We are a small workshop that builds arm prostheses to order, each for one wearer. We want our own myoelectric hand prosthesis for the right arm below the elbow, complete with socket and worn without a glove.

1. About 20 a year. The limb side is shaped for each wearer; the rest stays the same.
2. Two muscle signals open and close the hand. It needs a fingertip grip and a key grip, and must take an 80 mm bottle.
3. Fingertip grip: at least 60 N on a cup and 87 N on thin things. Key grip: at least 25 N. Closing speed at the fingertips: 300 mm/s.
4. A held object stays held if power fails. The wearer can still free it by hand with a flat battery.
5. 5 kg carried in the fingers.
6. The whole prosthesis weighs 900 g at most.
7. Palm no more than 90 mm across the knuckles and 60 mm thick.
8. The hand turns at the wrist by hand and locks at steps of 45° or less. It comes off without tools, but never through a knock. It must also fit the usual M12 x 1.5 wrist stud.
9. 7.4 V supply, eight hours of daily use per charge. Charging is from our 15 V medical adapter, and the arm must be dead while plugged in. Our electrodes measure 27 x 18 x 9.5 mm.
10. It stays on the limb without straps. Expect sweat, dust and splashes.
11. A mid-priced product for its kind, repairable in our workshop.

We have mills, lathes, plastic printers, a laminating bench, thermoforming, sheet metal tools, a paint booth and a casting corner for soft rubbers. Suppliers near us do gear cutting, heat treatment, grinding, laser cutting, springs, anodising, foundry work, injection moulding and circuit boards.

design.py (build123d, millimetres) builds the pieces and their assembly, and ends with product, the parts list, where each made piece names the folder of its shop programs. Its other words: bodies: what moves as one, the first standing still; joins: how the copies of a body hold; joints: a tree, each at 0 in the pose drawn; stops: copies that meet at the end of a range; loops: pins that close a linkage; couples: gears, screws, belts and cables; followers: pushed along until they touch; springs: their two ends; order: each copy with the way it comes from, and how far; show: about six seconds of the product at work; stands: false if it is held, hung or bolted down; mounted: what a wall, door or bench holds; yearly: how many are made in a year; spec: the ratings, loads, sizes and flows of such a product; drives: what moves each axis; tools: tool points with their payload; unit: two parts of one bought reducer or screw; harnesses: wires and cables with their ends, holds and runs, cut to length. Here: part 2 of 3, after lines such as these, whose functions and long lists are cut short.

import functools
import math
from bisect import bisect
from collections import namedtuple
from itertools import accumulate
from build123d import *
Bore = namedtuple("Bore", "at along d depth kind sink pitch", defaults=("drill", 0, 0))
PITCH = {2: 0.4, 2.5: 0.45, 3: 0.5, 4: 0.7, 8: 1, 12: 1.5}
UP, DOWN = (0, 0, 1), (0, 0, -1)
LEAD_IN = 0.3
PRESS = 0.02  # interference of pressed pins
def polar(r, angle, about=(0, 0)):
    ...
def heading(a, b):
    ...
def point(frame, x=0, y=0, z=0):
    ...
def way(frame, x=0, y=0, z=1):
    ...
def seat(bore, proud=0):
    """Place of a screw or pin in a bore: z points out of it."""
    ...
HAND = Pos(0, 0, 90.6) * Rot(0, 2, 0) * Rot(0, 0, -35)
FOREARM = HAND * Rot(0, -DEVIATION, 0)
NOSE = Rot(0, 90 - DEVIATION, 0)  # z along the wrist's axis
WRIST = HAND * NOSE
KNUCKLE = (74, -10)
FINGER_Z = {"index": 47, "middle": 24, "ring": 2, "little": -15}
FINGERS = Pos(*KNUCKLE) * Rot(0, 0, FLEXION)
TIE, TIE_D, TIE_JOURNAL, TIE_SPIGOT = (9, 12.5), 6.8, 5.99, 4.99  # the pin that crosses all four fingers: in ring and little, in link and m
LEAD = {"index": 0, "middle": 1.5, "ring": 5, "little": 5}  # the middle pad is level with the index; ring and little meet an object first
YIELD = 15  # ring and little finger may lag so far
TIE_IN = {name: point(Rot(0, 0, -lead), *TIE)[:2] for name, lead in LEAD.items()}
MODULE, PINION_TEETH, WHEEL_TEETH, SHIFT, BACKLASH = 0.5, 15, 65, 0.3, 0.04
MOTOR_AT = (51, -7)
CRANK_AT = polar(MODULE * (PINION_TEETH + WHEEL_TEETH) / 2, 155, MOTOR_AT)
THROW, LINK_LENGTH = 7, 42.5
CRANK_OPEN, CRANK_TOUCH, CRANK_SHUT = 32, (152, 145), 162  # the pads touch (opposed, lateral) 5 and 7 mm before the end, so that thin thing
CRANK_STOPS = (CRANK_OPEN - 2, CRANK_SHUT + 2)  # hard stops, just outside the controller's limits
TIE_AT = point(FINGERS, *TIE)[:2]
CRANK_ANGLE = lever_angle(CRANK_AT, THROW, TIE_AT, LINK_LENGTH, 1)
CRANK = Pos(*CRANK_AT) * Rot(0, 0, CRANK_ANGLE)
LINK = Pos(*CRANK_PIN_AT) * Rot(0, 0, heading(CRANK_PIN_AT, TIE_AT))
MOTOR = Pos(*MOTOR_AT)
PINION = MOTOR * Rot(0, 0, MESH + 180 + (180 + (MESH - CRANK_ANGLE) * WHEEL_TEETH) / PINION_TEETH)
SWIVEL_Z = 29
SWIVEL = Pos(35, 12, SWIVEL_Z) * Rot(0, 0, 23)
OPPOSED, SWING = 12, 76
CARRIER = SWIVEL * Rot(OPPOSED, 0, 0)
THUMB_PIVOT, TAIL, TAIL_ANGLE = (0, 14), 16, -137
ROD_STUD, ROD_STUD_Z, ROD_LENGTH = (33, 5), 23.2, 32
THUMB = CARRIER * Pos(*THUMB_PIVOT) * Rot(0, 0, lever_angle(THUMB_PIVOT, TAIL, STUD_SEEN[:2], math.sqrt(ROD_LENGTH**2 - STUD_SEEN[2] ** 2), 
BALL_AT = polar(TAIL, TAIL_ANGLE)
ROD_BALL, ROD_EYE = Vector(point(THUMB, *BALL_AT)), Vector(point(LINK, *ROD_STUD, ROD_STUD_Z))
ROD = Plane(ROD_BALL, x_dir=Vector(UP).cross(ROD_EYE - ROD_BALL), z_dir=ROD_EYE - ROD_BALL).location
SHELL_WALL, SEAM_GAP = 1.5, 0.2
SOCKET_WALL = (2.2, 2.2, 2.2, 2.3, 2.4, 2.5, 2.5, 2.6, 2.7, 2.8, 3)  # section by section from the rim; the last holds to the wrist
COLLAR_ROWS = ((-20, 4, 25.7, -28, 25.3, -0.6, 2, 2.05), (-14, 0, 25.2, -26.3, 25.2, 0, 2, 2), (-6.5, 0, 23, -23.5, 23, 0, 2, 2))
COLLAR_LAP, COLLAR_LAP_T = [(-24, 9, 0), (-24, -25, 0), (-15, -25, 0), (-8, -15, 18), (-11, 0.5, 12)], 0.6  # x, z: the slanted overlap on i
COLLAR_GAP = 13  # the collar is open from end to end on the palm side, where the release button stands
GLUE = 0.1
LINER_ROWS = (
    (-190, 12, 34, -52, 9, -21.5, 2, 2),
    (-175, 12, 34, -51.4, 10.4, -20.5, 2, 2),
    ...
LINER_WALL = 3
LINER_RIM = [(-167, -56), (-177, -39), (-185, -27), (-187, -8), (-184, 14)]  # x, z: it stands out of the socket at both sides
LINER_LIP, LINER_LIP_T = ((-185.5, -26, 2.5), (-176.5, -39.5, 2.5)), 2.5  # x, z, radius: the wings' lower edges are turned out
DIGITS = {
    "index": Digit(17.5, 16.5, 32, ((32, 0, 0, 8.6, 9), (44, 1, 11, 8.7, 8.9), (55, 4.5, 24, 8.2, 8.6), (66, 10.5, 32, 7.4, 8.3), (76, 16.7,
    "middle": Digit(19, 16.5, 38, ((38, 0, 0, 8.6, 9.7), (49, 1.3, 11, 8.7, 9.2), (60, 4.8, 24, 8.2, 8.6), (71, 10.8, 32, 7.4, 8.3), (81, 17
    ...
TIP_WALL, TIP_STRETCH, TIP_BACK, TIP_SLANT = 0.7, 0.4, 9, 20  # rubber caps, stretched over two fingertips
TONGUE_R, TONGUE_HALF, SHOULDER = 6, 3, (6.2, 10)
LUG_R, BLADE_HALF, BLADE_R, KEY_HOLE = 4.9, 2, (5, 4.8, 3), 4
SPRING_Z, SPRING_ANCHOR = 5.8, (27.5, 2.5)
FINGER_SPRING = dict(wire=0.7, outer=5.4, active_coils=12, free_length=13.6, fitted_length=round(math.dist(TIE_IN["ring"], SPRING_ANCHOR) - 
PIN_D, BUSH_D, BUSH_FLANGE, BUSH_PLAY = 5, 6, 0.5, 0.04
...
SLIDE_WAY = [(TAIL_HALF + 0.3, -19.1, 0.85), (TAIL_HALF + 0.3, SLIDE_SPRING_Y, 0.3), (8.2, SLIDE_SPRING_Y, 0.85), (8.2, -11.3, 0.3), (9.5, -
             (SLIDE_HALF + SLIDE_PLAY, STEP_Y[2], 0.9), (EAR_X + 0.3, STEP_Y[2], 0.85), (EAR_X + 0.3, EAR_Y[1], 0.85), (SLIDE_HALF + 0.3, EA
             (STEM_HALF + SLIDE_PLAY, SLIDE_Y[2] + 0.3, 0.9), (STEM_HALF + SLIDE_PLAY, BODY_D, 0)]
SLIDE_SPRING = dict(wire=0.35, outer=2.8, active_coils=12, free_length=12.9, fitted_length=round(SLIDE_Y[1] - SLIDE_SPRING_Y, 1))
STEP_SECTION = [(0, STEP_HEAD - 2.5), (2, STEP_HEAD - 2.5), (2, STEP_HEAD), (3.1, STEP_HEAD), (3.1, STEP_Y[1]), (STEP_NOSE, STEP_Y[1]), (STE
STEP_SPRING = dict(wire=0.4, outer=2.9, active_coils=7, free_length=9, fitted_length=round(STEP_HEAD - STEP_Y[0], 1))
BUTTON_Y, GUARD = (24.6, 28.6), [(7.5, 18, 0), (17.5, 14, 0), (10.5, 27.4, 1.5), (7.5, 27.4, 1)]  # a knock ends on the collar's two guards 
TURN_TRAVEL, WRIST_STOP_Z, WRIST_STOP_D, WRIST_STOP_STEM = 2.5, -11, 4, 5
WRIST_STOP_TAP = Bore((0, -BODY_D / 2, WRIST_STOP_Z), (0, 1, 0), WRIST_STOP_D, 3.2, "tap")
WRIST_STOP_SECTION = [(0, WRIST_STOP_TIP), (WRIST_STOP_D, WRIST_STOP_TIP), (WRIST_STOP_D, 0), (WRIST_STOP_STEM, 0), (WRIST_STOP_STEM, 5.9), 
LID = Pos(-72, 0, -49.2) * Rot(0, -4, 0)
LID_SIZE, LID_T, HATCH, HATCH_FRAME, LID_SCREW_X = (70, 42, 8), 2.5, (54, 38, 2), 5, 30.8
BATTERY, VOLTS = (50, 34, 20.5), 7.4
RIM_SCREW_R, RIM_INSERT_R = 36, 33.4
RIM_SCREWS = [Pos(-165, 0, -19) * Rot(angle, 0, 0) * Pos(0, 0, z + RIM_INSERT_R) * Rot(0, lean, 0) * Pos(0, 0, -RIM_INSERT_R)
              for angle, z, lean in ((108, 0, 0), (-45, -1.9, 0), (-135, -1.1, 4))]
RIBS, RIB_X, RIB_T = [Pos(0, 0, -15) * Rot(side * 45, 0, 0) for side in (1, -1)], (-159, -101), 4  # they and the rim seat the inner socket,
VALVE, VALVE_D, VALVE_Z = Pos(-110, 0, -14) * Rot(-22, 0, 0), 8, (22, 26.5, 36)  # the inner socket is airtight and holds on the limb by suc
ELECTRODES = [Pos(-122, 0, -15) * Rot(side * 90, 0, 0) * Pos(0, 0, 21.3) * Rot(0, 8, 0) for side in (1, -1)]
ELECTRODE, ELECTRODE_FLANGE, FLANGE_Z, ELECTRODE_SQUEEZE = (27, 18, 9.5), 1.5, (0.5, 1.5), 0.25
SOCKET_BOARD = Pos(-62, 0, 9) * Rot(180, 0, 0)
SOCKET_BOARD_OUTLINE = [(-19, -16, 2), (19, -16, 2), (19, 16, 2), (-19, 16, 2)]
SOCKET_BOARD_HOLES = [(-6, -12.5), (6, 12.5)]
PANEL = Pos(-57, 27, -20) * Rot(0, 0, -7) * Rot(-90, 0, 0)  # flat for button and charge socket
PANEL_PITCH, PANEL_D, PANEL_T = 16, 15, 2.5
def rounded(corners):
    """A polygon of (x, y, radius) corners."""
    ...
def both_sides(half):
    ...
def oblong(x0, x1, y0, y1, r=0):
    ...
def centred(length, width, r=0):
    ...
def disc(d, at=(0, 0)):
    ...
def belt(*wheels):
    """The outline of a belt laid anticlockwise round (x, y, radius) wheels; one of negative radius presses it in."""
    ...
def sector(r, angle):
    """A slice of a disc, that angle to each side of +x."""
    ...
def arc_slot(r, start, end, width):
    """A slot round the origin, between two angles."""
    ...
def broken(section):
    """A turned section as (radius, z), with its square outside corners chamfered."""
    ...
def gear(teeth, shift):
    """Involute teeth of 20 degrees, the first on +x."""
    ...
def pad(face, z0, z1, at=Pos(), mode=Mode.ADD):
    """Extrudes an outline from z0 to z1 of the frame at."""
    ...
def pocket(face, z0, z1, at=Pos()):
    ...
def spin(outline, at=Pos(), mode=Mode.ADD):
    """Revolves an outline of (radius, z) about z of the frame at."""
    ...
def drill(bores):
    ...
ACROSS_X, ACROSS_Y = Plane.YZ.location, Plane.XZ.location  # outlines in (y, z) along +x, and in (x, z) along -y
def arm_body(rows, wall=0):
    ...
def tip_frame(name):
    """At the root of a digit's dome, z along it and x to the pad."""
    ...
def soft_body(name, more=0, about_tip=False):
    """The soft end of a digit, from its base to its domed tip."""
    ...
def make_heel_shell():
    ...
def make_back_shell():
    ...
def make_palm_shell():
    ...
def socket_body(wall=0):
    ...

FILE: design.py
def make_outer_socket():
    panel = belt((-PANEL_PITCH / 2, 0, PANEL_D / 2), (PANEL_PITCH / 2, 0, PANEL_D / 2))
    with BuildPart() as fittings:
        for at in RIBS:
            pad(oblong(*RIB_X, -50, 50), -RIB_T / 2, RIB_T / 2, at)
        add(arm_body(LINER_ROWS, -SEAM_GAP), mode=Mode.SUBTRACT)
        for at in RIM_SCREWS:
            pad(disc(11), RIM_INSERT_R, 40, at)
        pad(centred(LID_SIZE[0] + 3, LID_SIZE[1] + 3, LID_SIZE[2]), -10, HATCH_FRAME, LID)
        pad(centred(PANEL_PITCH + PANEL_D + 4, PANEL_D + 4, 9), -PANEL_T, 10, PANEL)
        for at in SOCKET_BOARD_HOLES:
            pad(disc(6.5, at), -30, 0, SOCKET_BOARD)
        pad(disc(70), RING_Z[0], RING_Z[1] + 1, ACROSS_X)
    with BuildPart() as room:
        add(socket_body(SOCKET_WALL))
        add(fittings.part, mode=Mode.SUBTRACT)
    with BuildPart() as socket:
        add(socket_body())
        add(room.part, mode=Mode.SUBTRACT)
        pocket(disc(RING_D + 0.2), RING_Z[0] - 0.1, RING_Z[1], ACROSS_X)
        pocket(centred(LID_SIZE[0] + 0.6, LID_SIZE[1] + 0.6, LID_SIZE[2]), -10, 0, LID)
        pocket(centred(*HATCH), -1, HATCH_FRAME + 1, LID)
        for side in (-1, 1):
            pocket(disc(3.5, (side * LID_SCREW_X, 0)), -1, HATCH_FRAME + 1, LID)
        for at in SOCKET_BOARD_HOLES:
            pocket(disc(3, at), -6, 0, SOCKET_BOARD)
        pocket(panel, 0, 10, PANEL)
        for side in (-1, 1):
            pocket(disc(8.2, (side * PANEL_PITCH / 2, 0)), -PANEL_T - 1, 1, PANEL)
        for at in RIM_SCREWS:
            spin([(0, 30), (2.2, 30), (2.2, RIM_SCREW_R), (4.1, RIM_SCREW_R), (4.1, 40), (0, 40)], at, Mode.SUBTRACT)
        pocket(disc(VALVE_D + 3), VALVE_Z[1], 45, VALVE)
    return socket.part


def electrode_outline(more=0):
    return centred(ELECTRODE[0] + 2 * more, ELECTRODE[1] + 2 * more, 3 + more)


def make_inner_socket():
    with BuildPart() as room:
        add(arm_body(LINER_ROWS, LINER_WALL))
        split(bisect_by=Plane.YZ.offset(LINER_ROWS[-1][0] - LINER_WALL), keep=Keep.BOTTOM)
    with BuildPart() as liner:
        add(arm_body(LINER_ROWS, -LINER_LIP_T))
        pad(belt(*LINER_LIP), -50, 50, ACROSS_Y, Mode.INTERSECT)
        add(arm_body(LINER_ROWS))
        add(room.part, mode=Mode.SUBTRACT)
        with BuildSketch(Plane.XZ):
            with BuildLine():
                Spline(LINER_RIM)
                Polyline(LINER_RIM[-1], (-220, LINER_RIM[-1][1]), (-220, LINER_RIM[0][1]), LINER_RIM[0])
            make_face()
        extrude(amount=50, both=True, mode=Mode.SUBTRACT)
        limb_face = liner.faces().sort_by(SortBy.AREA)[-2]
        fillet(limb_face.edges().filter_by(lambda edge: edge.bounding_box().max.X < LINER_RIM[0][0]), LINER_WALL / 3)
        for at in ELECTRODES:
            pad(electrode_outline(ELECTRODE_FLANGE + 1.6), FLANGE_Z[0], LINER_WALL, at)
            pocket(electrode_outline(ELECTRODE_FLANGE + 0.3), -3, FLANGE_Z[1], at)
            pocket(electrode_outline(-ELECTRODE_SQUEEZE), 0, ELECTRODE[2], at)
        for at in RIM_SCREWS:
            spin([(0, RIM_INSERT_R - 5.2), (3, RIM_INSERT_R - 5.2), (8.5, RIM_INSERT_R - 2.2), (0, RIM_INSERT_R - 1)], at)
            pocket(oblong(-6, 20, -6.5, 6.5), RIM_INSERT_R - 0.05, 40, at)
            pocket(disc(5), RIM_INSERT_R - 4.2, 40, at)
        pad(disc(VALVE_D + 5), VALVE_Z[0], VALVE_Z[1], VALVE)
        pocket(disc(VALVE_D), 15, VALVE_Z[1], VALVE)
    return liner.part


def make_battery_lid():
    with BuildPart() as lid:
        pad(centred(*LID_SIZE), -LID_T, 0)
        chamfer(lid.edges().group_by(Axis.Z)[0], 1)
        drill([Bore((side * LID_SCREW_X, 0, -LID_T), UP, 2.9, LID_T, "drill", 5.6) for side in (-1, 1)])
    return lid.part


def make_wrist_collar():
    with BuildPart() as collar:
        add(arm_body(COLLAR_ROWS, -COLLAR_LAP_T))
        pad(rounded(COLLAR_LAP), 0, 40, ACROSS_Y, Mode.INTERSECT)
        add(arm_body(COLLAR_ROWS))
        for side in (-1, 1):
            pad(rounded([(side * x, y, r) for x, y, r in GUARD]), RING_Z[1] + 0.5, SLIDE_Z[1] + 1.2, Rot(0, 90, 0))
        add(socket_body(-GLUE), mode=Mode.SUBTRACT)
        pocket(disc(BODY_D + 0.4), RING_Z[0], 0, ACROSS_X)
        pocket(oblong(-30, 0, -COLLAR_GAP / 2, COLLAR_GAP / 2), -40, 0, ACROSS_Y)
        pocket(disc(WRIST_STOP_STEM + 0.4, (WRIST_STOP_Z, 0)), 0, 40, ACROSS_Y)
    return collar.part


# ---------------------------------------------------------------- digits
def key_holes(name):
    return [Bore((x, y, BLADE_HALF), DOWN, KEY_HOLE, 2 * BLADE_HALF) for x, y, *_ in DIGITS[name].rows[1:-1]]


def digit_base(name, half, shoulder):
    """The grey base of a digit, with the blade that carries its soft end."""
    digit = DIGITS[name]
    wide, back = digit.width / 2 + 0.5, math.copysign(1, -digit.rows[-1][1])
    pad(Face(Wire.make_ellipse(digit.depth / 2, digit.width / 2)), shoulder[0], digit.base, ACROSS_X)
    for side in (-1, 1):
        pocket(rounded([(shoulder[0], side * half, 0), (shoulder[1], side * wide, 0), (shoulder[0], side * wide, 0)]), -20, 20, ACROSS_Y)
    pocket(rounded([(0, back * TONGUE_R, 0), (digit.facet, back * digit.depth / 2 + back * 0.1, 0), (0, back * 20, 0)]), -20, 20)
    root, bend, tip = ((*row[:2], r) for row, r in zip(digit.rows[::2], BLADE_R))
    pad(belt(root, bend), -BLADE_HALF, BLADE_HALF)
    pad(belt(bend, tip), -BLADE_HALF, BLADE_HALF)
    drill(key_holes(name))


def finger_holes(name):
    holes = [Bore((0, 0, TONGUE_HALF), DOWN, BUSH_D, 2 * TONGUE_HALF, "ream", BUSH_D + 0.6)]
    if name in ("index", "middle"):
        eye = round((TIE_SPIGOT if name == "index" else TIE_JOURNAL) - PRESS, 2)
        return holes + [Bore((*TIE_IN[name], TONGUE_HALF), DOWN, eye, 2 * TONGUE_HALF, "ream", eye + 0.4)]
    return holes + [Bore((*SPRING_ANCHOR, TONGUE_HALF), DOWN, 2, 5.5, "ream")]


def lag_arc(name, width):
    """The way of the tie pin in a finger that lags."""
    start = heading((0, 0), TIE_IN[name])
    return arc_slot(math.hypot(*TIE), start, start + YIELD, width)


@functools.cache
def finger(name):
    with BuildPart() as core:
        digit_base(name, TONGUE_HALF, SHOULDER)
        pad(belt((0, 0, TONGUE_R), (13, 0, TONGUE_R)), -TONGUE_HALF, TONGUE_HALF)
        pad(belt((0, 0, 3), (15, 3, 4), (*TIE_IN[name], LUG_R)), -TONGUE_HALF, TONGUE_HALF)
        if name in ("ring", "little"):
            pad(lag_arc(name, 2 * LUG_R - 0.4), -TONGUE_HALF, TONGUE_HALF)
            pocket(lag_arc(name, TIE_D + 0.1), -TONGUE_HALF, TONGUE_HALF)
            pocket(belt((*SPRING_ANCHOR, 3.3), (SPRING_ANCHOR[0], 12, 3.3), (*TIE_IN[name], 3.6)), TONGUE_HALF, 20)
        if name == "middle":
            pocket(belt((0, TIE_IN[name][1], LUG_R + 0.4), (*TIE_IN[name], LUG_R + 0.4)), -20, -TONGUE_HALF)
        drill(finger_holes(name))
    return core.part


def make_index_finger():
    return finger("index")


def make_middle_finger():
    return finger("middle")


def make_ring_finger():
    return finger("ring")


def make_little_finger():
    return finger("little")


BALL_TOP = (BALL_D + SOCKET_PLAY) / 2
THUMB_HOLES = [Bore((0, 0, THUMB_HALF), DOWN, BUSH_D, 2 * THUMB_HALF, "ream", BUSH_D + 0.6), Bore((*KEEPER_SCREW, BALL_TOP), DOWN, 2, 4.8, "tap")]


def make_thumb():
    with BuildPart() as core:
        digit_base("thumb", THUMB_HALF, THUMB_SHOULDER)
        pad(belt((0, 0, TONGUE_R), (15, 0, TONGUE_R)), -THUMB_HALF, THUMB_HALF)
        pad(belt((0, 0, TONGUE_R - 0.5), (*BALL_AT, 5)), -THUMB_HALF, BALL_TOP)
        pocket(disc(BALL_D + SOCKET_PLAY, BALL_AT), -BALL_TOP, BALL_TOP)
        fan = [(*polar(9, a, BALL_AT), 0) for a in (ROD_FAN[0], sum(ROD_FAN) / 2, ROD_FAN[1])]
        pocket(rounded([(*BALL_AT, 0), *fan]), ROD_FAN_FLOOR, BALL_TOP)
        drill(THUMB_HOLES)
    return core.part


def soft_end(name, core):
    with BuildPart() as end:
        add(soft_body(name))
        add(core, mode=Mode.SUBTRACT)
    return end.part


def make_index_end():
    return soft_end("index", make_index_finger())


def make_middle_end():
    return soft_end("middle", make_middle_finger())


def make_ring_end():
    return soft_end("ring", make_ring_finger())


def make_little_end():
    return soft_end("little", make_little_finger())


def make_thumb_end():
    return soft_end("thumb", make_thumb())


TIP_RIM = Plane((0, 0, -TIP_BACK), z_dir=way(Rot(0, -TIP_SLANT, 0)))


def make_grip_tip():
    with BuildPart() as cap:
        add(soft_body("index", TIP_WALL, True))
        split(bisect_by=TIP_RIM)
        add(soft_body("index", -TIP_STRETCH, True), mode=Mode.SUBTRACT)
    return cap.part


# ---------------------------------------------------------------- chassis and drive
GEAR_CASE = belt((*CRANK_AT, GEAR_CASE_R), (*MOTOR_AT, PINION_CASE_R), (*COVER_DOWELS[1], 2.6), (*CRANK_AT, GEAR_CASE_R), (*COVER_SCREWS[2], 3.2), (*COVER_SCREWS[0], 3.4))
BAR = rounded([(BAR_X, KNUCKLE[1] - BAR_R, 0), (KNUCKLE[0] + BAR_R, KNUCKLE[1] - BAR_R, BAR_R), (KNUCKLE[0] + BAR_R, KNUCKLE[1] + BAR_R, BAR_R), (BAR_X, KNUCKLE[1] + BAR_R, 0)])


def chassis_blank():
    """The chassis as it is milled from below and from above."""
    with BuildPart() as blank:
        pad(rounded(CHASSIS_OUTLINE), FLOOR_Z, TOP_Z)
        pocket(oblong(*POST_RELIEF), FLOOR_Z, POST_FOOT_Z)
        with BuildSketch(Plane.XY.offset(FLOOR_Z)) as deck:
            add([rounded(CHASSIS_OUTLINE) - oblong(*POST_RELIEF), GEAR_CASE])
            fillet([deck.vertices().sort_by_distance(corner)[0] for corner in DECK_CORNERS], 3.1)
        extrude(amount=DECK_Z - FLOOR_Z)
        pocket(disc(GEARBOX_D + 0.4, MOTOR_AT), GEARBOX_Z, TOP_Z)
        pad(BAR, *BAR_Z)
        pocket(oblong(BAR_X - 1, BAR_X + 0.7, -20, 0), BAR_Z[0], FLOOR_Z)
        for post in (NEAR_POST, FAR_POST):
            pad(oblong(*post, -POST_HALF, POST_HALF, 1), TOP_Z - SWIVEL_Z, POST_TOP, SWIVEL)
        pad(oblong(*NEAR_POST, *NEAR_POST_WIDE[:2], 1), TOP_Z - SWIVEL_Z, NEAR_POST_WIDE[2], SWIVEL)
        pad(rounded(FAR_FOOT), TOP_Z - SWIVEL_Z, FAR_FOOT_TOP, SWIVEL)
        pad(oblong(*NOSE_X, -FLANK, FLANK), TOP_Z, NOSE_Z)
        pocket(rounded(LIGHTENING), FLOOR_Z, LIGHTENING_Z)
        pocket(disc(GEARBOX_PILOT, MOTOR_AT), FLOOR_Z, GEARBOX_Z)
        pocket(disc(SHAFT_WAY, CRANK_AT), FLOOR_Z, TOP_Z)
    return blank.part


def make_chassis():
    with BuildPart() as chassis:
        add(chassis_blank())
        pocket(centred(60, 60), -20, 0, NOSE)
        pocket(disc(SPIGOT_D), 0, SPIGOT + 0.3, NOSE)
        for z0, z1 in SLOTS:
            pocket(oblong(SLOT_X, 90, -30, 10), z0, z1)
        drill([DRUM_SEAT, NEEDLE_BORE, RELEASE_BORE, CRANK_STOP_HOLE])
        drill(COVER_TAPS + GEARBOX_HOLES + BACK_TAPS + [TAB_TAP] + BOARD_TAPS + PALM_TAPS + WRIST_TAPS + SWIVEL_HOLES + KNUCKLE_HOLES + DOWEL_HOLES + WIRE_WAY)
    return chassis.part


COVER_HOLES = [Bore((*p, FLOOR_Z), DOWN, 2.9, 3) for p in COVER_SCREWS] + [Bore((*p, FLOOR_Z), DOWN, DOWEL_D + 0.02, 3, "ream", DOWEL_D + 0.6) for p in COVER_DOWELS]
COVER_HOLES += [Bore((*RELEASE_AT, FLOOR_Z), DOWN, RELEASE_STEM + 0.2, 3)]
# Bearing seats: centre, diameter, depth, underside of the boss
COVER_SEATS = [(MOTOR_AT, PINION_BEARING[1], PINION_BEARING[2] + END_FLOAT, PINION_BOSS_Z), (CRANK_AT, WHEEL_BEARING[1] - SEAT_GRIP, WHEEL_BEARING[2], WHEEL_BOSS_Z)]


def make_gear_cover():
    with BuildPart() as cover:
        pad(GEAR_CASE, COVER_EAR_Z, FLOOR_Z)
        pad(belt((*CRANK_AT, GEAR_CASE_R), (*MOTOR_AT, PINION_CASE_R)), COVER_FLOOR_Z, COVER_EAR_Z)
        pocket(belt((*CRANK_AT, WHEEL_D / 2 + 0.6), (*MOTOR_AT, PINION_CASE_R - 1.1)), COVER_ROOM_Z, FLOOR_Z)
        for at, d, depth, bottom in COVER_SEATS:
            pad(disc(round(d) + 2.4, at), bottom, COVER_FLOOR_Z)
            drill([Bore((*at, COVER_ROOM_Z), DOWN, d, depth, "flat", d + 2 * LEAD_IN)])
            pocket(disc(round(d) - 2, at), bottom, COVER_ROOM_Z)
        drill(COVER_HOLES)
    return cover.part


def make_pinion():
    with BuildPart() as pinion:
        spin(broken(PINION_SECTION))
        pocket(disc(2 * PINION_D) - gear(PINION_TEETH, SHIFT), *PINION_Z)
        pocket(disc(PINION_D) - centred(HUB_SQUARE - SQUARE_PLAY, HUB_SQUARE - SQUARE_PLAY), *HUB_Z)
    return pinion.part


def make_main_wheel():
    """The ends of its recess are the crank's stops."""
    short = 2 * math.degrees(math.asin((WHEEL_RECESS[0] - CRANK_STOP_D) / 4 / CRANK_STOP_R))
    with BuildPart() as wheel:
        pad(gear(WHEEL_TEETH, -SHIFT), *WHEEL_Z)
        pocket(disc(WHEEL_SECTION[0][0]), *WHEEL_Z)
        pocket(centred(WHEEL_SQUARE, WHEEL_SQUARE, 0.5), *WHEEL_Z)
        drill(WHEEL_HOLES)
        pocket(arc_slot(CRANK_STOP_R, CRANK_STOP_ANGLE - CRANK_STOPS[1] + short, CRANK_STOP_ANGLE - CRANK_STOPS[0] - short, WHEEL_RECESS[0]), WHEEL_RECESS[1], WHEEL_Z[1])
    return wheel.part


CRANK_HOLES = [Bore((THROW, 0, CRANK_Z[1]), DOWN, CRANK_EYE, CRANK_Z[1] - CRANK_Z[0], "ream", PIN_D + 0.6)]
CRANK_MAGNET_SEAT = Bore((-CRANK_HUB_R, 0, sum(CRANK_Z) / 2), (1, 0, 0), MAGNET + GLUE, MAGNET_SEAT)


def make_crankshaft():
    with BuildPart() as shaft:
        spin(broken(CRANK_SECTION))
        pocket(disc(30) - belt((0, 0, CRANK_HUB_R), (THROW, 0, EYE_R)), *CRANK_Z)
        pocket(disc(12) - centred(WHEEL_SQUARE - SQUARE_PLAY, WHEEL_SQUARE - SQUARE_PLAY), *WHEEL_Z)
        drill(CRANK_HOLES + [CRANK_MAGNET_SEAT])
    return shaft.part


def turned(section):
    with BuildPart() as piece:
        spin(broken(section))
    return piece.part

def make_backstop_drum():
    with BuildPart() as drum:
        spin(broken(DRUM_SECTION))
        for at in DRUM_NOTCHES:
            pocket(disc(RELEASE_D, at), FLOOR_Z, WAIST_Z[0])
    return drum.part


def make_grip_release_pin():
    return turned(RELEASE_SECTION)


def make_grip_release_knob():
    with BuildPart() as knob:
        pad(disc(KNOB_D, KNOB_AT), KNOB_FACE, COVER_FLOOR_Z - RELEASE_TRAVEL)
        chamfer(knob.edges().group_by(Axis.Z)[0], 0.6)
        pocket(disc(RELEASE_STEM + 2 * GLUE, RELEASE_AT), RELEASE_SECTION[0][1], COVER_FLOOR_Z)
    return knob.part


def make_crank_pin():
    return turned(CRANK_PIN_SECTION)


def make_tie_pin():
    return turned(TIE_SECTION)


def make_rod_pin():
    return turned(ROD_PIN_SECTION)


def make_backstop_hub(stock=0):
    """Three lugs, with a ramp on each side of each. stock: what the ramps keep for grinding."""
    angle, ramp = ROLLER_ANGLE - WEDGE, RAMP + stock
    root = (ramp - HUB_LUG / 2 * math.sin(math.radians(angle))) / math.cos(math.radians(angle))
    flank = [(DRIVER_R - 0.1, HUB_LUG / 2, 0.3), (root, HUB_LUG / 2, 0.85), (*polar(HUB_CORE_R, angle + math.degrees(math.acos(ramp / HUB_CORE_R))), 0)]
    lobe = [(x, -y, r) for x, y, r in flank[::-1]] + flank
    with BuildPart() as hub:
        pad(rounded([(*point(Rot(0, 0, lug), x, y)[:2], r) for lug in LUGS for x, y, r in lobe]), *HUB_Z)
        for lug in LUGS:
            pad(Rot(0, 0, lug + 60) * sector(HUB_CORE_R, 60 - heading((0, 0), flank[-1])), *HUB_Z)
        pocket(centred(HUB_SQUARE, HUB_SQUARE, 0.5), *HUB_Z)
        drill(HUB_HOLES)
    return hub.part


def shaft_outline(play=0):
    return disc(SHAFT_D + 2 * play) - oblong(-5, 5, -5, -SHAFT_FLAT - play)


def make_backstop_driver():
    """A disc that keeps the rollers in, with a dog between each two pairs."""
    with BuildPart() as driver:
        for lug in LUGS:
            pad(Rot(0, 0, lug + 60) * sector(DRIVER_R, DOG_ANGLE), HUB_Z[0] + 0.3, DRIVER_Z[0])
        pocket(disc(2 * HUB_CORE_R + 0.5), HUB_Z[0], DRIVER_Z[0])
        pad(disc(2 * DRIVER_R), DRIVER_Z[0], DRIVER_Z[0] + DRIVER_DISC)
        pad(disc(2 * BOSS_R), *DRIVER_Z)
        pocket(shaft_outline(SQUARE_PLAY / 2), *DRIVER_Z)
    return driver.part


def link_outline():
    start, end, inner, outer = LINK_BOW
    r = GEARBOX_D / 2 + 0.6
    return belt((0, 0, EYE_R), (start, inner - r, -r), (end, inner - r, -r), *LINK_BOSS, (LINK_LENGTH / 2, outer - 40, 40))


LINK_HOLES = [
    Bore((0, 0, LINK_Z[1]), DOWN, BUSH_D, LINK_BUSH, "ream", BUSH_D + 0.6),
    Bore((LINK_LENGTH, 0, LINK_BOSS_Z), DOWN, TIE_BUSH[1], LINK_BOSS_Z - LINK_Z[0], "ream", TIE_BUSH[1] + 0.6),
    Bore((*ROD_STUD, LINK_BOSS_Z), DOWN, ROD_PIN_D - PRESS, LINK_BOSS_Z - LINK_Z[0], "ream"),
]


def make_finger_link():
    with BuildPart() as link:
        pad(link_outline(), *LINK_Z)
        pad(belt(*LINK_BOSS), LINK_Z[1], LINK_BOSS_Z)
        drill(LINK_HOLES)
    return link.part


FORK = THUMB_HALF + BUSH_FLANGE + 0.05
CARRIER_HOLES = [Bore((*THUMB_PIVOT, FORK + CHEEK), DOWN, PIN_D - PRESS, 2 * (FORK + CHEEK), "ream", PIN_D + 0.6)]
TRUNNION_HOLES = [Bore((x, 0, 0), (side, 0, 0), TRUNNION_D + 0.03, 4.2, "ream", TRUNNION_D + 0.6) for x, side in ((NEAR_WEB[0], 1), (FAR_WEB[1], -1))]
DETENT_TAPS = [Bore((NEAR_WEB[0], *at), (1, 0, 0), 2.5, 3.9, "tap") for at in DETENT_SCREWS]
# The detent plate's x, y and z are the carrier's y, z and x
DETENTS = [Bore((*polar(DETENT_R, DETENT_ANGLE - OPPOSED - a), DETENT_X[0]), UP, DETENT_D, 2.5) for a in (SWING, 0)]
DETENT_HOLES = [Bore((*at, DETENT_X[0]), UP, 2.7, 2.5, "drill", 5.6) for at in DETENT_SCREWS]
THUMB_MAGNET_SEAT = Bore((*THUMB_MAGNET, DETENT_X[1]), DOWN, MAGNET + GLUE, MAGNET_SEAT)


def carrier_blank():
    """The carrier as it is milled from above."""
    (near, near_in), (far_in, far), (x, y), top = NEAR_WEB, FAR_WEB, THUMB_PIVOT, FORK + CHEEK
    crown = [(x + CROWN + 1, y + CROWN, 5), (x - CROWN + 1, y + CROWN, 5), (near, 7, 2)]
    with BuildPart() as blank:
        pad(rounded([(near, CARRIER_BACK, 0), (near_in, CARRIER_BACK, 0), (far, -POST_HALF, 1), (far, POST_HALF, 2), *crown]), -top, top)
        pocket(rounded([(near_in, -10, 0), (far, -10, 0), (far, GUARD_EDGE, 0), (near_in, GUARD_EDGE, 3.2)]), FORK, top)
        pocket(oblong(far_in - 6, far + 1, -10, FAR_WEB_EDGE), POST_HALF, top)
    return blank.part


def make_thumb_carrier():
    near, far = NEAR_WEB[1], FAR_WEB[0]
    with BuildPart() as carrier:
        add(carrier_blank())
        pocket(oblong(near, far, -FORK, FORK, 2.6), -30, 10, ACROSS_Y)
        drill(CARRIER_HOLES + TRUNNION_HOLES + DETENT_TAPS)
    return carrier.part


def make_detent_plate():
    stop = STOP_ANGLE - OPPOSED
    lateral, opposed = ((*hole.at[:2], 3.4) for hole in DETENTS)
    with BuildPart() as plate:
        pad(belt(*((*at, 3.5) for at in DETENT_SCREWS), lateral, (0, 0, DETENT_R + 3.2), opposed, (*polar(STOP_R, stop), 3.4)), *DETENT_X)
        pocket(disc(TRUNNION_D + 0.3), *DETENT_X)
        pocket(arc_slot(STOP_R, stop - SWING, stop, STOP_D + 0.1), *DETENT_X)
        drill(DETENTS + DETENT_HOLES + [THUMB_MAGNET_SEAT])
    return plate.part


def make_ball_keeper():
    with BuildPart() as keeper:
        pad(belt((*BALL_AT, 2.2), (*KEEPER_SCREW, 2.9)), BALL_TOP, BALL_TOP + KEEPER_T)
        pocket(disc(2.2, KEEPER_SCREW), BALL_TOP, BALL_TOP + KEEPER_T)
    return keeper.part


def tube(bore, outside, z0, z1):
    with BuildPart() as piece:
        pad(disc(outside) - disc(bore), z0, z1)
    return piece.part


def coil_spring(wire, outer, fitted_length, **_):
    return tube(outer - 2 * wire, outer, 0, fitted_length)


def make_finger_spring():
    return coil_spring(**FINGER_SPRING)


def make_slide_spring():
    return coil_spring(**SLIDE_SPRING)


def make_step_spring():
    return coil_spring(**STEP_SPRING)


def make_roller_spring():
    return coil_spring(**ROLLER_SPRING)


def make_grip_release_spring():
    return coil_spring(**RELEASE_SPRING)


def board(outline, holes):
    with BuildPart() as bare:
        pad(rounded(outline), 0, BOARD_T)
        drill([Bore((*at, BOARD_T), DOWN, 2.2, BOARD_T) for at in holes])
    return bare.part


def make_palm_board():
    return board(PALM_BOARD_OUTLINE, PALM_BOARD_HOLES)


def make_socket_board():
    return board(SOCKET_BOARD_OUTLINE, SOCKET_BOARD_HOLES)


def make_thumb_rod():
    with BuildPart() as rod:
        Sphere(BALL_D / 2)
        spin([(d / 2, z) for d, z in ROD_SECTION])
    return rod.part


# ---------------------------------------------------------------- wrist
def make_wrist_plate():
    with BuildPart() as plate:
        spin(broken(PLATE_SECTION))
        drill(PLATE_HOLES)
    return plate.part


def make_wrist_insert():
    with BuildPart() as insert:
        spin(broken(INSERT_SECTION))
        for k in range(NOTCHES):
            pocket(belt((LOCK_R - 0.1, 0, NOTCH_D / 2), (INDEX_D, 0, NOTCH_D / 2)), -9, -PLATE_T, Rot(0, 0, 360 * k / NOTCHES))
    return insert.part


BODY_HOLES = [Bore((*p, BODY_Z[1]), DOWN, 2.9, BODY_Z[1] - BODY_Z[0]) for p in BODY_SCREWS]
WRIST_COVER_HOLES = [Bore((*p, COVER_Z[1]), DOWN, 2.9, 2, "drill", 5.6) for p in BODY_SCREWS]
NUT_PLATE_HOLES = [Bore((*p, NUT_PLATE_Z[1]), DOWN, 2.5, 5, "tap") for p in BODY_SCREWS]
SLIDE_HOLES = [Bore((0, -LOCK_R, SLIDE_Z[1]), DOWN, LOCK_D - PRESS, 3.5, "ream")]


def make_wrist_body():
    with BuildPart() as body:
        spin(broken(BODY_SECTION))
        pocket(rounded(both_sides(SLIDE_WAY)), SLIDE_WAY_Z, BODY_Z[1])
        for x in (-STEP_X, STEP_X):
            pocket(oblong(x - STEP_HALF, x + STEP_HALF, *STEP_Y[:2], 0.85), SLIDE_WAY_Z, BODY_Z[1])
            pocket(oblong(x - STEP_NOSE / 2 - 0.05, x + STEP_NOSE / 2 + 0.05, *STEP_Y[1:]), SLIDE_WAY_Z, BODY_Z[1])
        drill(BODY_HOLES + [WRIST_STOP_TAP])
    return body.part


def make_step_pin():
    return turned(STEP_SECTION)


def make_wrist_stop():
    return turned(WRIST_STOP_SECTION)


def make_wrist_cover():
    with BuildPart() as cover:
        pad(disc(BODY_D) - disc(INDEX_D + 0.6), *COVER_Z)
        pocket(belt((0, 0, 1.8), (0, -LOCK_R - BUTTON_TRAVEL, 1.8)), *COVER_Z)
        drill(WRIST_COVER_HOLES)
    return cover.part


def make_lamination_ring():
    return turned(RING_SECTION)


def make_nut_plate():
    with BuildPart() as plate:
        pad(disc(BODY_D) - disc(CUP_D + 0.6), *NUT_PLATE_Z)
        drill(NUT_PLATE_HOLES)
    return plate.part


def make_lock_slide():
    with BuildPart() as slide:
        pad(rounded(both_sides(SLIDE_OUTLINE)), *SLIDE_Z)
        pocket(disc(SLIDE_WINDOW, (0, BUTTON_TRAVEL)), *SLIDE_Z)
        drill(SLIDE_HOLES)
    return slide.part


def make_release_button():
    with BuildPart() as button:
        pad(oblong(-6, 6, SLIDE_Z[0] - 1.1, SLIDE_Z[1] + 1.1, 1.5), -BUTTON_Y[1], -BUTTON_Y[0], ACROSS_Y)
        fillet(button.edges().group_by(Axis.Y)[-1], 0.8)
        pocket(oblong(-STEM_HALF - 0.2, STEM_HALF + 0.2, 0, SLIDE_Y[3]), SLIDE_Z[0] - GLUE, SLIDE_Z[1] + GLUE)
    return button.part


# ---------------------------------------------------------------- bought parts
def screw(standard, d, length):
    """ISO 4762 cap, ISO 10642 countersunk, ISO 7380 button or ISO 7045 pan head."""
    r = d / 2
    wide, high, key = {("ISO4762", 2): (3.8, 2, 1.5), ("ISO4762", 2.5): (4.5, 2.5, 2), ("ISO7380", 3): (5.7, 1.65, 2), ("ISO7380", 4): (7.6, 2.2, 2.5), ("ISO7045", 2): (4, 1.6, 1.3),
                       ("ISO10642", 2): (4.48, 0, 1.3), ("ISO10642", 2.5): (5.6, 0, 1.5), ("ISO10642", 3): (6.72, 0, 2)}[standard, d]
    rim = wide / 2
    head = {"ISO4762": [(r, 0), (rim, 0), (rim, 0.9 * high), (rim - 0.1 * high, high)], "ISO10642": [(r, r - rim), (rim, 0)],
            "ISO7380": [(r, 0), (rim, 0), (rim, 0.15 * high), (0.8 * rim, 0.65 * high), (0.45 * rim, high)], "ISO7045": [(r, 0), (rim, 0), (rim, 0.45 * high), (0.6 * rim, high)]}[standard]
    with BuildPart() as piece:
        spin([(0, -length), (0.8 * r, -length), (r, 0.2 * r - length), *head, (0, high)])
        with BuildSketch(Plane.XY.offset(high)):
            RegularPolygon(key / 2, 6, major_radius=False)
        extrude(amount=-0.35 * d, mode=Mode.SUBTRACT)
    return piece.part


def dowel(d, length):
    with BuildPart() as pin:
        pad(disc(d), 0, length)
        chamfer(pin.edges().filter_by(GeomType.CIRCLE), d / 10)
    return pin.part


def bearing_rings(bore, outside, width):
    parting = bore + 0.32 * (outside - bore)
    return tube(bore, parting, 0, width), tube(parting + 0.1, outside, 0, width)


def flanged_bush(bore, outside, flange, length):
    with BuildPart() as bush:
        pad(disc(outside), -length, 0)
        pad(disc(flange), 0, BUSH_FLANGE)
        pocket(disc(bore + BUSH_PLAY), -length, BUSH_FLANGE)
    return bush.part


MOTOR_Z = GEARBOX_Z + GEARBOX_LENGTH


def make_gearbox_housing():
    with BuildPart() as housing:
        spin(broken([(SHAFT_D + 0.1, GEARBOX_Z - 2), (GEARBOX_PILOT - 0.02, GEARBOX_Z - 2), (GEARBOX_PILOT - 0.02, GEARBOX_Z), (GEARBOX_D, GEARBOX_Z), (GEARBOX_D, MOTOR_Z),
                     (18, MOTOR_Z), (18, GEARBOX_Z + 9), (SHAFT_D + 0.1, GEARBOX_Z + 9)]))
        for at in GEARBOX_SCREWS:
            pocket(disc(2, at), GEARBOX_Z, GEARBOX_Z + 5)
    return housing.part


def make_gearbox_output():
    with BuildPart() as output:
        pad(shaft_outline(), DRIVER_Z[0], DRIVER_Z[1])
        pad(disc(SHAFT_D), DRIVER_Z[1], GEARBOX_Z + 9.1)
        pad(disc(17.5), GEARBOX_Z + 9.1, MOTOR_Z - 6.1)
    return output.part


def make_motor_stator():
    top = MOTOR_Z + MOTOR_LENGTH
    return turned([(3.1, MOTOR_Z), (GEARBOX_D, MOTOR_Z), (GEARBOX_D, top), (0, top), (0, top - 0.5), (20.4, top - 0.5), (20.4, MOTOR_Z + 4), (16.6, MOTOR_Z + 4), (16.6, top - 2.4), (3.1, top - 2.4)])


def make_motor_rotor():
    top = MOTOR_Z + MOTOR_LENGTH - 0.8
    return turned([(0, MOTOR_Z - 6), (3, MOTOR_Z - 6), (3, top - 1.5), (17, top - 1.5), (17, MOTOR_Z + 4.5), (20, MOTOR_Z + 4.5), (20, top), (0, top)])


def make_rod_end():
    with BuildPart() as housing:
        pad(disc(2 * ROD_EYE_R), -1.5, 1.5, ACROSS_Y)
        spin([(0, -ROD_END_LENGTH), (2.4, -ROD_END_LENGTH), (2.4, -6), (1.4, -3.8), (0, -3.8)])
        Sphere(3.23, mode=Mode.SUBTRACT)
        pocket(disc(3), -ROD_END_LENGTH, ROD_THREAD - ROD_END_LENGTH)
    return housing.part


def make_rod_end_ball():
    with BuildPart() as ball:
        Sphere(3.2)
        pad(disc(8), -ROD_BALL_HALF, ROD_BALL_HALF, mode=Mode.INTERSECT)
        pocket(disc(ROD_PIN_D + 0.02), -4, 4)
    return ball.part


def clip(groove, outside, gap):
    with BuildPart() as piece:
        pad(disc(outside) - disc(groove) - oblong(0, outside, -gap / 2, gap / 2), 0, CLIP_T)
    return piece.part


def make_spring_anchor():
    neck = SPRING_Z + 2
    return turned([(0, 0), (2, 0), (2, neck - 0.5), (1.2, neck - 0.4), (1.2, neck + 0.4), (2, neck + 0.5), (2, 10), (0, 10)])


def make_cable_bush():
    return turned([(6.6, -6.3), (8.1, -6.3), (8.1, 0), (9.6, 0), (9.6, 0.7), (6.6, 0.7)])


def make_plunger_body():
    bore = PLUNGER_BALL_D + 0.05
    return turned([(0, -PLUNGER_LENGTH), (PLUNGER_D - 1.6, -PLUNGER_LENGTH), (PLUNGER_D, 0.8 - PLUNGER_LENGTH), (PLUNGER_D, 0), (bore, 0), (bore, -4.6), (0, -4.6)])


def make_plunger_ball():
    with BuildPart() as ball:
        Sphere(PLUNGER_BALL_D / 2)
    return ball.part


def make_coaxial_plug():
    (back, front), tip = CUP_Z, NOSE_TIP + COAX_REACH
    return turned([(0, back - 3), (12, back - 3), (12, back), (COAX_THREAD, back), (COAX_THREAD, front), (COAX_PIN_D, front), (COAX_PIN_D, tip - 1), (COAX_PIN_D - 1.5, tip), (0, tip)])


def make_coaxial_socket():
    bore, end = COAX_PIN_D + 2 * COAX_FLOAT, NOSE_TIP + COAX_LENGTH
    return turned([(bore, NOSE_TIP), (COAX_D, NOSE_TIP), (COAX_D, end), (0, end), (0, end - 2), (bore, end - 2)])


def make_suction_valve():
    foot, seated, top = VALVE_Z
    return turned([(0, foot), (VALVE_D + 0.4, foot), (VALVE_D + 0.4, seated), (VALVE_D + 2, seated), (VALVE_D + 2, top - 1), (5, top - 1), (5, top), (0, top)])


def make_battery():
    with BuildPart() as pack:
        pad(centred(*BATTERY[:2], 2), 0, BATTERY[2])
        chamfer(pack.edges().group_by(Axis.Z)[-1], 1.5)
    return pack.part


def make_electrode():
    with BuildPart() as sensor:
        pad(electrode_outline(), FLANGE_Z[1], ELECTRODE[2])
        chamfer(sensor.edges().group_by(Axis.Z)[-1], 1.5)
        pad(electrode_outline(ELECTRODE_FLANGE), *FLANGE_Z)
        for x, wide in ((-9, 5), (0, 3), (9, 5)):
            pad(oblong(x - wide / 2, x + wide / 2, -6, 6, 1), 0, FLANGE_Z[0])
    return sensor.part


def make_power_button():
    return turned([(0, -16), (6.5, -16), (6.5, -8), (8, -8), (8, 0), (10.5, 0), (10.5, 1.2), (6, 1.2), (6, 3), (0, 3)])


def make_charge_socket():
    return turned([(0, -13), (6.5, -13), (6.5, -8), (8, -8), (8, 0), (10, 0), (10, 2), (5.7, 2), (5.7, -7), (2, -7), (2, 1), (0, 1)])


def make_panel_nut():
    with BuildPart() as nut:
        with BuildSketch():
            RegularPolygon(5, 6, major_radius=False)
            Circle(4, mode=Mode.SUBTRACT)
        extrude(amount=2)
    return nut.part


# ---------------------------------------------------------------- places
FINGER = {name: HAND * FINGERS * Pos(0, 0, z) * Rot(0, 0, LEAD[name]) for name, z in FINGER_Z.items()}
OVER = Rot(180, 0, 0)
SPRING = Plane((*TIE_IN["ring"], SPRING_Z), x_dir=UP, z_dir=Vector(SPRING_ANCHOR) - Vector(TIE_IN["ring"])).location * Pos(0, 0, TIE_D / 2)
SLIDE_SPRINGS = [WRIST * Pos(side * SLIDE_SPRING_X, SLIDE_SPRING_Y, sum(SLIDE_Z) / 2) * Rot(-90, 0, 0) for side in (-1, 1)]
STEPS = [WRIST * Pos(side * STEP_X, 0, sum(SLIDE_Z) / 2) * Rot(-90, 0, 0) for side in (-1, 1)]
ROLLERS = [HAND * PINION * Pos(*polar(ROLLER_R, lug + side * ROLLER_ANGLE), DRUM_FLOOR + 0.05) for lug in LUGS for side in (-1, 1)]
ROLLER_SPRINGS = [HAND * PINION * seat(hole, -(HUB_LUG + ROLLER_SPRING["fitted_length"]) / 2) for hole in HUB_HOLES]
RELEASE = HAND * Pos(*RELEASE_AT)
RELEASE_SEAT = RELEASE * Pos(0, 0, RELEASE_SECTION[-1][1])
DETENT_PLATE = HAND * CARRIER * ACROSS_X
PLUNGER = HAND * SWIVEL * Pos(NEAR_POST[1], *polar(DETENT_R, DETENT_ANGLE)) * ACROSS_X
PLUNGER_BALL = PLUNGER * Pos(0, 0, DETENT_X[0] - NEAR_POST[1] - math.sqrt(PLUNGER_BALL_D**2 - DETENT_D**2) / 2)
BEARING_PLACES = [HAND * MOTOR * Pos(0, 0, z) for z in (FLOOR_Z, COVER_ROOM_Z - PINION_BEARING[2])]
WHEEL_BEARING_PLACE = HAND * Pos(*CRANK_AT, COVER_ROOM_Z - WHEEL_BEARING[2])
JACK = FOREARM * PANEL * Pos(PANEL_PITCH / 2, 0)
BUTTON = FOREARM * PANEL * Pos(-PANEL_PITCH / 2, 0)
SCREWS = {
    "Rim screw": ("ISO7380", 4, 6), "Lid screw": ("ISO10642", 2.5, 6), "Board screw": ("ISO4762", 2, 6), "Body screw": ("ISO10642", 2.5, 20), "Plate screw": ("ISO10642", 3, 12),
    "Heel screw": ("ISO10642", 2, 10), "Small countersunk screw": ("ISO10642", 2, 5), "Cap screw": ("ISO4762", 2.5, 8), "Keeper screw": ("ISO7045", 2, 5), "Detent screw": ("ISO10642", 2.5, 5),
}
DOWELS = {"Long knuckle pin": (PIN_D, KNUCKLE_PINS[0]), "Short knuckle pin": (PIN_D, KNUCKLE_PINS[1]), "Thumb pin": (PIN_D, 18), "Swivel pin": (TRUNNION_D, 8), "Stop pin": (STOP_D, 6),
          "Dowel": (DOWEL_D, 6), "Lock dowel": (LOCK_D, 5), "Crank stop": (CRANK_STOP_D, 10)}

if __name__ == "__main__":
    screws = {name: screw(*size) for name, size in SCREWS.items()}
    dowels = {name: dowel(*size) for name, size in DOWELS.items()}
    bush, grip_tip, finger_spring, slide_spring, electrode = flanged_bush(PIN_D, BUSH_D, 10, TONGUE_HALF), make_grip_tip(), make_finger_spring(), make_slide_spring(), make_electrode()
    pinion_rings, wheel_rings, link_bush = bearing_rings(*PINION_BEARING), bearing_rings(*WHEEL_BEARING), tube(PIN_D + BUSH_PLAY, BUSH_D, -LINK_BUSH, 0)
    small_insert, lid_insert, rim_insert, spacer = tube(2, 3, -3, 0), tube(2.5, 3.5, -4, 0), tube(4, 5, -4, 0), tube(2.2, 4, -1.5, 0)
    roller, roller_spring, step_pin, step_spring, magnet = dowel(ROLLER_D, ROLLER_LENGTH), make_roller_spring(), make_step_pin(), make_step_spring(), dowel(MAGNET, MAGNET)
    assembly = Compound(children=[
        FOREARM * make_outer_socket(),  # Outer socket-1
        FOREARM * make_inner_socket(),  # Inner socket-1
        *[FOREARM * at * Pos(0, 0, RIM_INSERT_R) * rim_insert for at in RIM_SCREWS],  # Rim insert
        *[FOREARM * at * Pos(0, 0, RIM_SCREW_R) * screws["Rim screw"] for at in RIM_SCREWS],  # Rim screw
        *[FOREARM * at * electrode for at in ELECTRODES],  # Electrode
        FOREARM * VALVE * make_suction_valve(),  # Suction valve-1
        FOREARM * LID * make_battery_lid(),  # Battery lid-1
        FOREARM * LID * make_battery(),  # Battery-1
        *[FOREARM * LID * Pos(side * LID_SCREW_X, 0) * OVER * lid_insert for side in (-1, 1)],  # Lid insert
        *[FOREARM * LID * Pos(side * LID_SCREW_X, 0, -LID_T) * OVER * screws["Lid screw"] for side in (-1, 1)],  # Lid screw
        FOREARM * SOCKET_BOARD * make_socket_board(),  # Socket board-1
        *[FOREARM * SOCKET_BOARD * Pos(*at) * small_insert for at in SOCKET_BOARD_HOLES],  # Small insert
        *[FOREARM * SOCKET_BOARD * Pos(*at, BOARD_T) * screws["Board screw"] for at in SOCKET_BOARD_HOLES],  # Board screw
        BUTTON * make_power_button(),  # Power button-1
        JACK * make_charge_socket(),  # Charge socket-1
        *[at * Pos(0, 0, -PANEL_T - 2) * make_panel_nut() for at in (BUTTON, JACK)],  # Panel nut
        FOREARM * make_wrist_collar(),  # Wrist collar-1
        WRIST * make_lamination_ring(),  # Lamination ring-1
        WRIST * make_wrist_body(),  # Wrist body-1
        WRIST * make_wrist_cover(),  # Wrist cover-1
        WRIST * make_nut_plate(),  # Nut plate-1
        *[WRIST * seat(hole) * screws["Body screw"] for hole in WRIST_COVER_HOLES],  # Body screw
        WRIST * make_coaxial_plug(),  # Coaxial plug-1
        WRIST * make_lock_slide(),  # Lock slide-1
        WRIST * Pos(0, -LOCK_R, SLIDE_Z[0]) * dowels["Lock dowel"],  # Lock dowel-1
        WRIST * make_release_button(),  # Release button-1
        *[at * slide_spring for at in SLIDE_SPRINGS],  # Slide spring
        *[at * step_pin for at in STEPS],  # Step pin
        *[at * Pos(0, 0, STEP_Y[0]) * step_spring for at in STEPS],  # Step spring
        WRIST * seat(WRIST_STOP_TAP) * make_wrist_stop(),  # Wrist stop-1
        WRIST * make_wrist_insert(),  # Wrist insert-1
        WRIST * make_coaxial_socket(),  # Coaxial socket-1
        WRIST * make_wrist_plate(),  # Wrist plate-1
        *[WRIST * seat(hole) * screws["Plate screw"] for hole in PLATE_HOLES[:4]],  # Plate screw
        *[WRIST * seat(hole) * screws["Heel screw"] for hole in PLATE_HOLES[4:]],  # Heel screw

        *[WRIST * Pos(*at) * OVER * small_insert for at in HEEL_SCREWS],  # Small insert
        HAND * make_heel_shell(),  # Heel shell-1
        HAND * make_back_shell(),  # Back shell-1
        HAND * make_palm_shell(),  # Palm shell-1
        HAND * make_chassis(),  # Chassis-1
        HAND * seat(WIRE_WAY[1]) * make_cable_bush(),  # Cable bush-1
        HAND * PALM_BOARD * make_palm_board(),  # Palm board-1
        *[HAND * PALM_BOARD * Pos(*at) * spacer for at in PALM_BOARD_HOLES],  # Board spacer
        *[HAND * PALM_BOARD * Pos(*at, BOARD_T) * screws["Board screw"] for at in PALM_BOARD_HOLES],  # Board screw
        HAND * MOTOR * make_motor_stator(),  # Motor stator-1
        HAND * MOTOR * make_motor_rotor(),  # Motor rotor-1
        HAND * MOTOR * tube(3, 5, MOTOR_Z - 6, MOTOR_Z - 0.1),  # Gearbox sun-1
        HAND * MOTOR * make_gearbox_housing(),  # Gearbox housing-1
        HAND * PINION * make_gearbox_output(),  # Gearbox output-1
        *[HAND * seat(hole) * screws["Small countersunk screw"] for hole in GEARBOX_HOLES],  # Small countersunk screw
        *[HAND * seat(tap, 1.9) * screws["Small countersunk screw"] for tap in (*BACK_TAPS, TAB_TAP)],  # Small countersunk screw
        HAND * PINION * make_backstop_driver(),  # Backstop driver-1
        *[at * roller for at in ROLLERS],  # Backstop roller
        *[at * roller_spring for at in ROLLER_SPRINGS],  # Roller spring
        HAND * PINION * make_backstop_hub(),  # Backstop hub-1
        HAND * MOTOR * make_backstop_drum(),  # Backstop drum-1
        RELEASE * make_grip_release_pin(),  # Grip release pin-1
        RELEASE_SEAT * make_grip_release_spring(),  # Grip release spring-1
        HAND * make_grip_release_knob(),  # Grip release knob-1
        HAND * PINION * make_pinion(),  # Pinion-1
        *[at * pinion_rings[0] for at in BEARING_PLACES],  # Pinion bearing inner
        *[at * pinion_rings[1] for at in BEARING_PLACES],  # Pinion bearing outer
        HAND * CRANK * make_main_wheel(),  # Main wheel-1
        HAND * CRANK * make_crankshaft(),  # Crankshaft-1
        HAND * CRANK * seat(CRANK_MAGNET_SEAT, -MAGNET_SEAT) * magnet,  # Magnet-1
        HAND * seat(CRANK_STOP_HOLE, -CRANK_STOP_HOLE.depth) * dowels["Crank stop"],  # Crank stop-1
        HAND * CRANK * Pos(THROW, 0) * make_crank_pin(),  # Crank pin-1
        HAND * Pos(*CRANK_AT) * tube(*NEEDLE_BEARING[:2], TOP_Z - NEEDLE_BEARING[2], TOP_Z),  # Needle bearing-1
        WHEEL_BEARING_PLACE * wheel_rings[0],  # Wheel bearing inner-1
        WHEEL_BEARING_PLACE * wheel_rings[1],  # Wheel bearing outer-1
        HAND * make_gear_cover(),  # Gear cover-1
        *[HAND * Pos(*at, FLOOR_Z - 2) * dowels["Dowel"] for at in COVER_DOWELS],  # Dowel
        *[HAND * seat(tap, FLOOR_Z - COVER_EAR_Z) * screws["Cap screw"] for tap in COVER_TAPS],  # Cap screw
        *[HAND * seat(tap, PALM_BOSS_FLOOR) * screws["Cap screw"] for tap in PALM_TAPS],  # Cap screw
        HAND * LINK * make_finger_link(),  # Finger link-1
        HAND * LINK * Pos(0, 0, LINK_Z[1]) * link_bush,  # Link bush-1
        HAND * LINK * Pos(LINK_LENGTH, 0, LINK_Z[0]) * OVER * flanged_bush(*TIE_BUSH),  # Tie bush-1
        HAND * LINK * Pos(*ROD_STUD) * make_rod_pin(),  # Rod pin-1
        HAND * Pos(*TIE_AT) * make_tie_pin(),  # Tie pin-1
        HAND * FINGERS * Pos(*TIE, TIE_GROOVE[1]) * Rot(0, 0, -90) * clip(TIE_GROOVE[0], 7, 2.7),  # Tie clip-1
        FINGER["index"] * make_index_finger(),  # Index finger-1
        FINGER["middle"] * make_middle_finger(),  # Middle finger-1
        FINGER["ring"] * make_ring_finger(),  # Ring finger-1
        FINGER["little"] * make_little_finger(),  # Little finger-1
        FINGER["index"] * make_index_end(),  # Index end-1
        FINGER["middle"] * make_middle_end(),  # Middle end-1
        FINGER["ring"] * make_ring_end(),  # Ring end-1
        FINGER["little"] * make_little_end(),  # Little end-1
        *[FINGER[name] * tip_frame(name) * grip_tip for name in ("index", "middle")],  # Grip tip
        *[at * side * Pos(0, 0, TONGUE_HALF) * bush for at in FINGER.values() for side in (Pos(), OVER)],  # Digit bush
        *[HAND * THUMB * side * Pos(0, 0, THUMB_HALF) * bush for side in (Pos(), OVER)],  # Digit bush
        HAND * Pos(*KNUCKLE, BAR_Z[1] - KNUCKLE_PINS[0]) * dowels["Long knuckle pin"],  # Long knuckle pin-1
        HAND * Pos(*KNUCKLE, BAR_Z[0]) * dowels["Short knuckle pin"],  # Short knuckle pin-1
        *[FINGER[name] * Pos(*SPRING_ANCHOR, -2) * make_spring_anchor() for name in ("ring", "little")],  # Spring anchor
        *[FINGER[name] * SPRING * finger_spring for name in ("ring", "little")],  # Finger spring
        HAND * CARRIER * make_thumb_carrier(),  # Thumb carrier-1
        DETENT_PLATE * make_detent_plate(),  # Detent plate-1
        *[DETENT_PLATE * seat(hole) * screws["Detent screw"] for hole in DETENT_HOLES],  # Detent screw
        DETENT_PLATE * seat(THUMB_MAGNET_SEAT, -MAGNET_SEAT) * magnet,  # Magnet-2
        *[HAND * SWIVEL * Pos(s, 0) * ACROSS_X * dowels["Swivel pin"] for s in (NEAR_WEB[1] - 8.3, FAR_WEB[0])],  # Swivel pin
        HAND * SWIVEL * Pos(DETENT_X[1] - 6.3, *STOP_PIN) * ACROSS_X * dowels["Stop pin"],  # Stop pin-1
        PLUNGER * make_plunger_body(),  # Plunger body-1
        PLUNGER_BALL * make_plunger_ball(),  # Plunger ball-1
        HAND * THUMB * make_thumb(),  # Thumb-1
        HAND * THUMB * make_thumb_end(),  # Thumb end-1
        HAND * THUMB * Pos(0, 0, -9) * dowels["Thumb pin"],  # Thumb pin-1
        HAND * THUMB * make_ball_keeper(),  # Ball keeper-1
        HAND * THUMB * seat(THUMB_HOLES[1], KEEPER_T) * screws["Keeper screw"],  # Keeper screw-1
        HAND * ROD * make_thumb_rod(),  # Thumb rod-1
        HAND * ROD * Pos(0, 0, ROD_LENGTH) * make_rod_end(),  # Rod end-1
        HAND * Pos(ROD_EYE) * make_rod_end_ball(),  # Rod end ball-1
        HAND * LINK * Pos(*ROD_STUD, ROD_GROOVE[1]) * Rot(0, 0, -90) * clip(ROD_GROOVE[0], 6, 2),  # Rod clip-1
    ])


# ---------------------------------------------------------------- product
def made(material, finish, *names, **more):
    return {name: {"folder": name.lower().replace(" ", "_"), "material": material, "finish": finish, **more} for name in names}


def bought(what, grams, finish="steel", material="steel", **more):
    return {"bought": what, "grams": grams, "finish": finish, "material": material, **more}


def thread(male, d, start, end, at=(0, 0), pitch=0):
    return {"male": male, "d": d, "pitch": pitch or PITCH[d], "from": [*at, start], "to": [*at, end]}


def copies(name, *numbers):
    return [f"{name}-{n}" for n in numbers]


def first(*names):
    return [f"{name}-1" for name in names]


def put(names, frame=None, x=0, y=0, z=1, travel=30, **more):
    return {"put": [names] if isinstance(names, str) else names, **({} if frame is None else {"from": way(frame, x, y, z), "travel": travel}), **more}


def along_path(names, frame, *moves):
    return {"put": names, "path": [Vector(point(frame, *move)) - frame.position for move in moves]}


def hinge(name, on, moves, frame, **more):
    return {"name": name, "type": "hinge", "on": on, "moves": moves, "at": point(frame), "axis": way(frame), **more}


def harness(name, after, board, ref, unit, by, frame, at, out, row, length, via, wires, pitch=1.4, **plug):
    """Wires from a bought unit to their plug on a board."""
    return {"name": name, "after": after,
            "ends": {"unit": {"on": unit, "by": by, "at": point(frame, *at), "out": way(frame, *out), "row": way(frame, *row), "pitch": pitch}, "plug": {"board": board, "ref": ref, **plug}},
            "runs": [["unit", length, *via, "plug"]],
            "wires": [[net, f"unit.{pin}", f"plug.{pin}", wire, amps] for pin, (net, wire, amps) in enumerate(wires, 1)]}


def spots(frame, *places):
    return [point(frame, *place) for place in places]


def power(net, colour):
    return net, f"AWG24 silicone {colour}", SUPPLY_AMPS


def phase(net, colour):
    return net, f"AWG22 silicone {colour}", PHASE_AMPS


def signal(net, colour):
    return net, f"AWG28 silicone {colour}", 0.01


def wrist_wires(plus):
    return [power(plus, "red"), power("GND", "black"), signal("EMG_OPEN", "white"), signal("EMG_CLOSE", "yellow")]


def digit_steps(core, end, frame, number):  # the soft end is moulded round its core, not pushed on
    return [put(core), put(end, frame, 1, 0, 0, travel=60), put(f"Digit bush-{2 * number - 1}", frame, travel=12), put(f"Digit bush-{2 * number}", frame, z=-1, travel=12)]


ALUMINIUM, STEEL, STAINLESS = "aluminium 7075-T6", "alloy steel 42CrMo4", "stainless steel 303"
BLACK, SKIN = "#111113 paint", "#d3ab88 plastic"
GEARMOTOR = "flat brushless motor 22 mm 7.4 V 13 W 9000 rpm with Hall sensors, on planetary gearbox 44:1"
ROD_END = "miniature steel rod end M3, head 9, ball 3 x 5, 1.5 kN"
COAX = "4-pole coaxial wrist connector (slip ring) 5 A"
PLUNGER_UNIT = "ball spring plunger M8 x 16, ball 4.5, heavy spring 36 to 60 N"
GRIP_FORCE, SUPPLY_AMPS, PHASE_AMPS = 87, 2.5, 5
GRIP_RANGE = [round(angle - CRANK_ANGLE, 1) for angle in CRANK_STOPS]
STEP_TRAVEL = round(BUTTON_TRAVEL - BUTTON_FREES, 1)
PINCH, KEY_GRIP = (round(angle - CRANK_ANGLE) for angle in CRANK_TOUCH)
Z_UP, Z_DOWN, AXIAL = dict(frame=HAND), dict(frame=HAND, z=-1), HAND * SWIVEL * ACROSS_X

product = {
    "name": "Myoelectric hand prosthesis",
    "yearly": 20,
    "pieces": {
        **made("PETG", BLACK, "Outer socket", "Battery lid"),
        **made("PETG", "#e3c6ae plastic", "Inner socket"),
        **made("resin", "#777c85 plastic", "Wrist collar", "Release button", "Grip release knob"),
        **made("PETG", "#a9aeb2 paint", "Heel shell"),
        **made("PETG", BLACK, "Back shell"),
        **made("PETG", "#34373c paint", "Palm shell"),
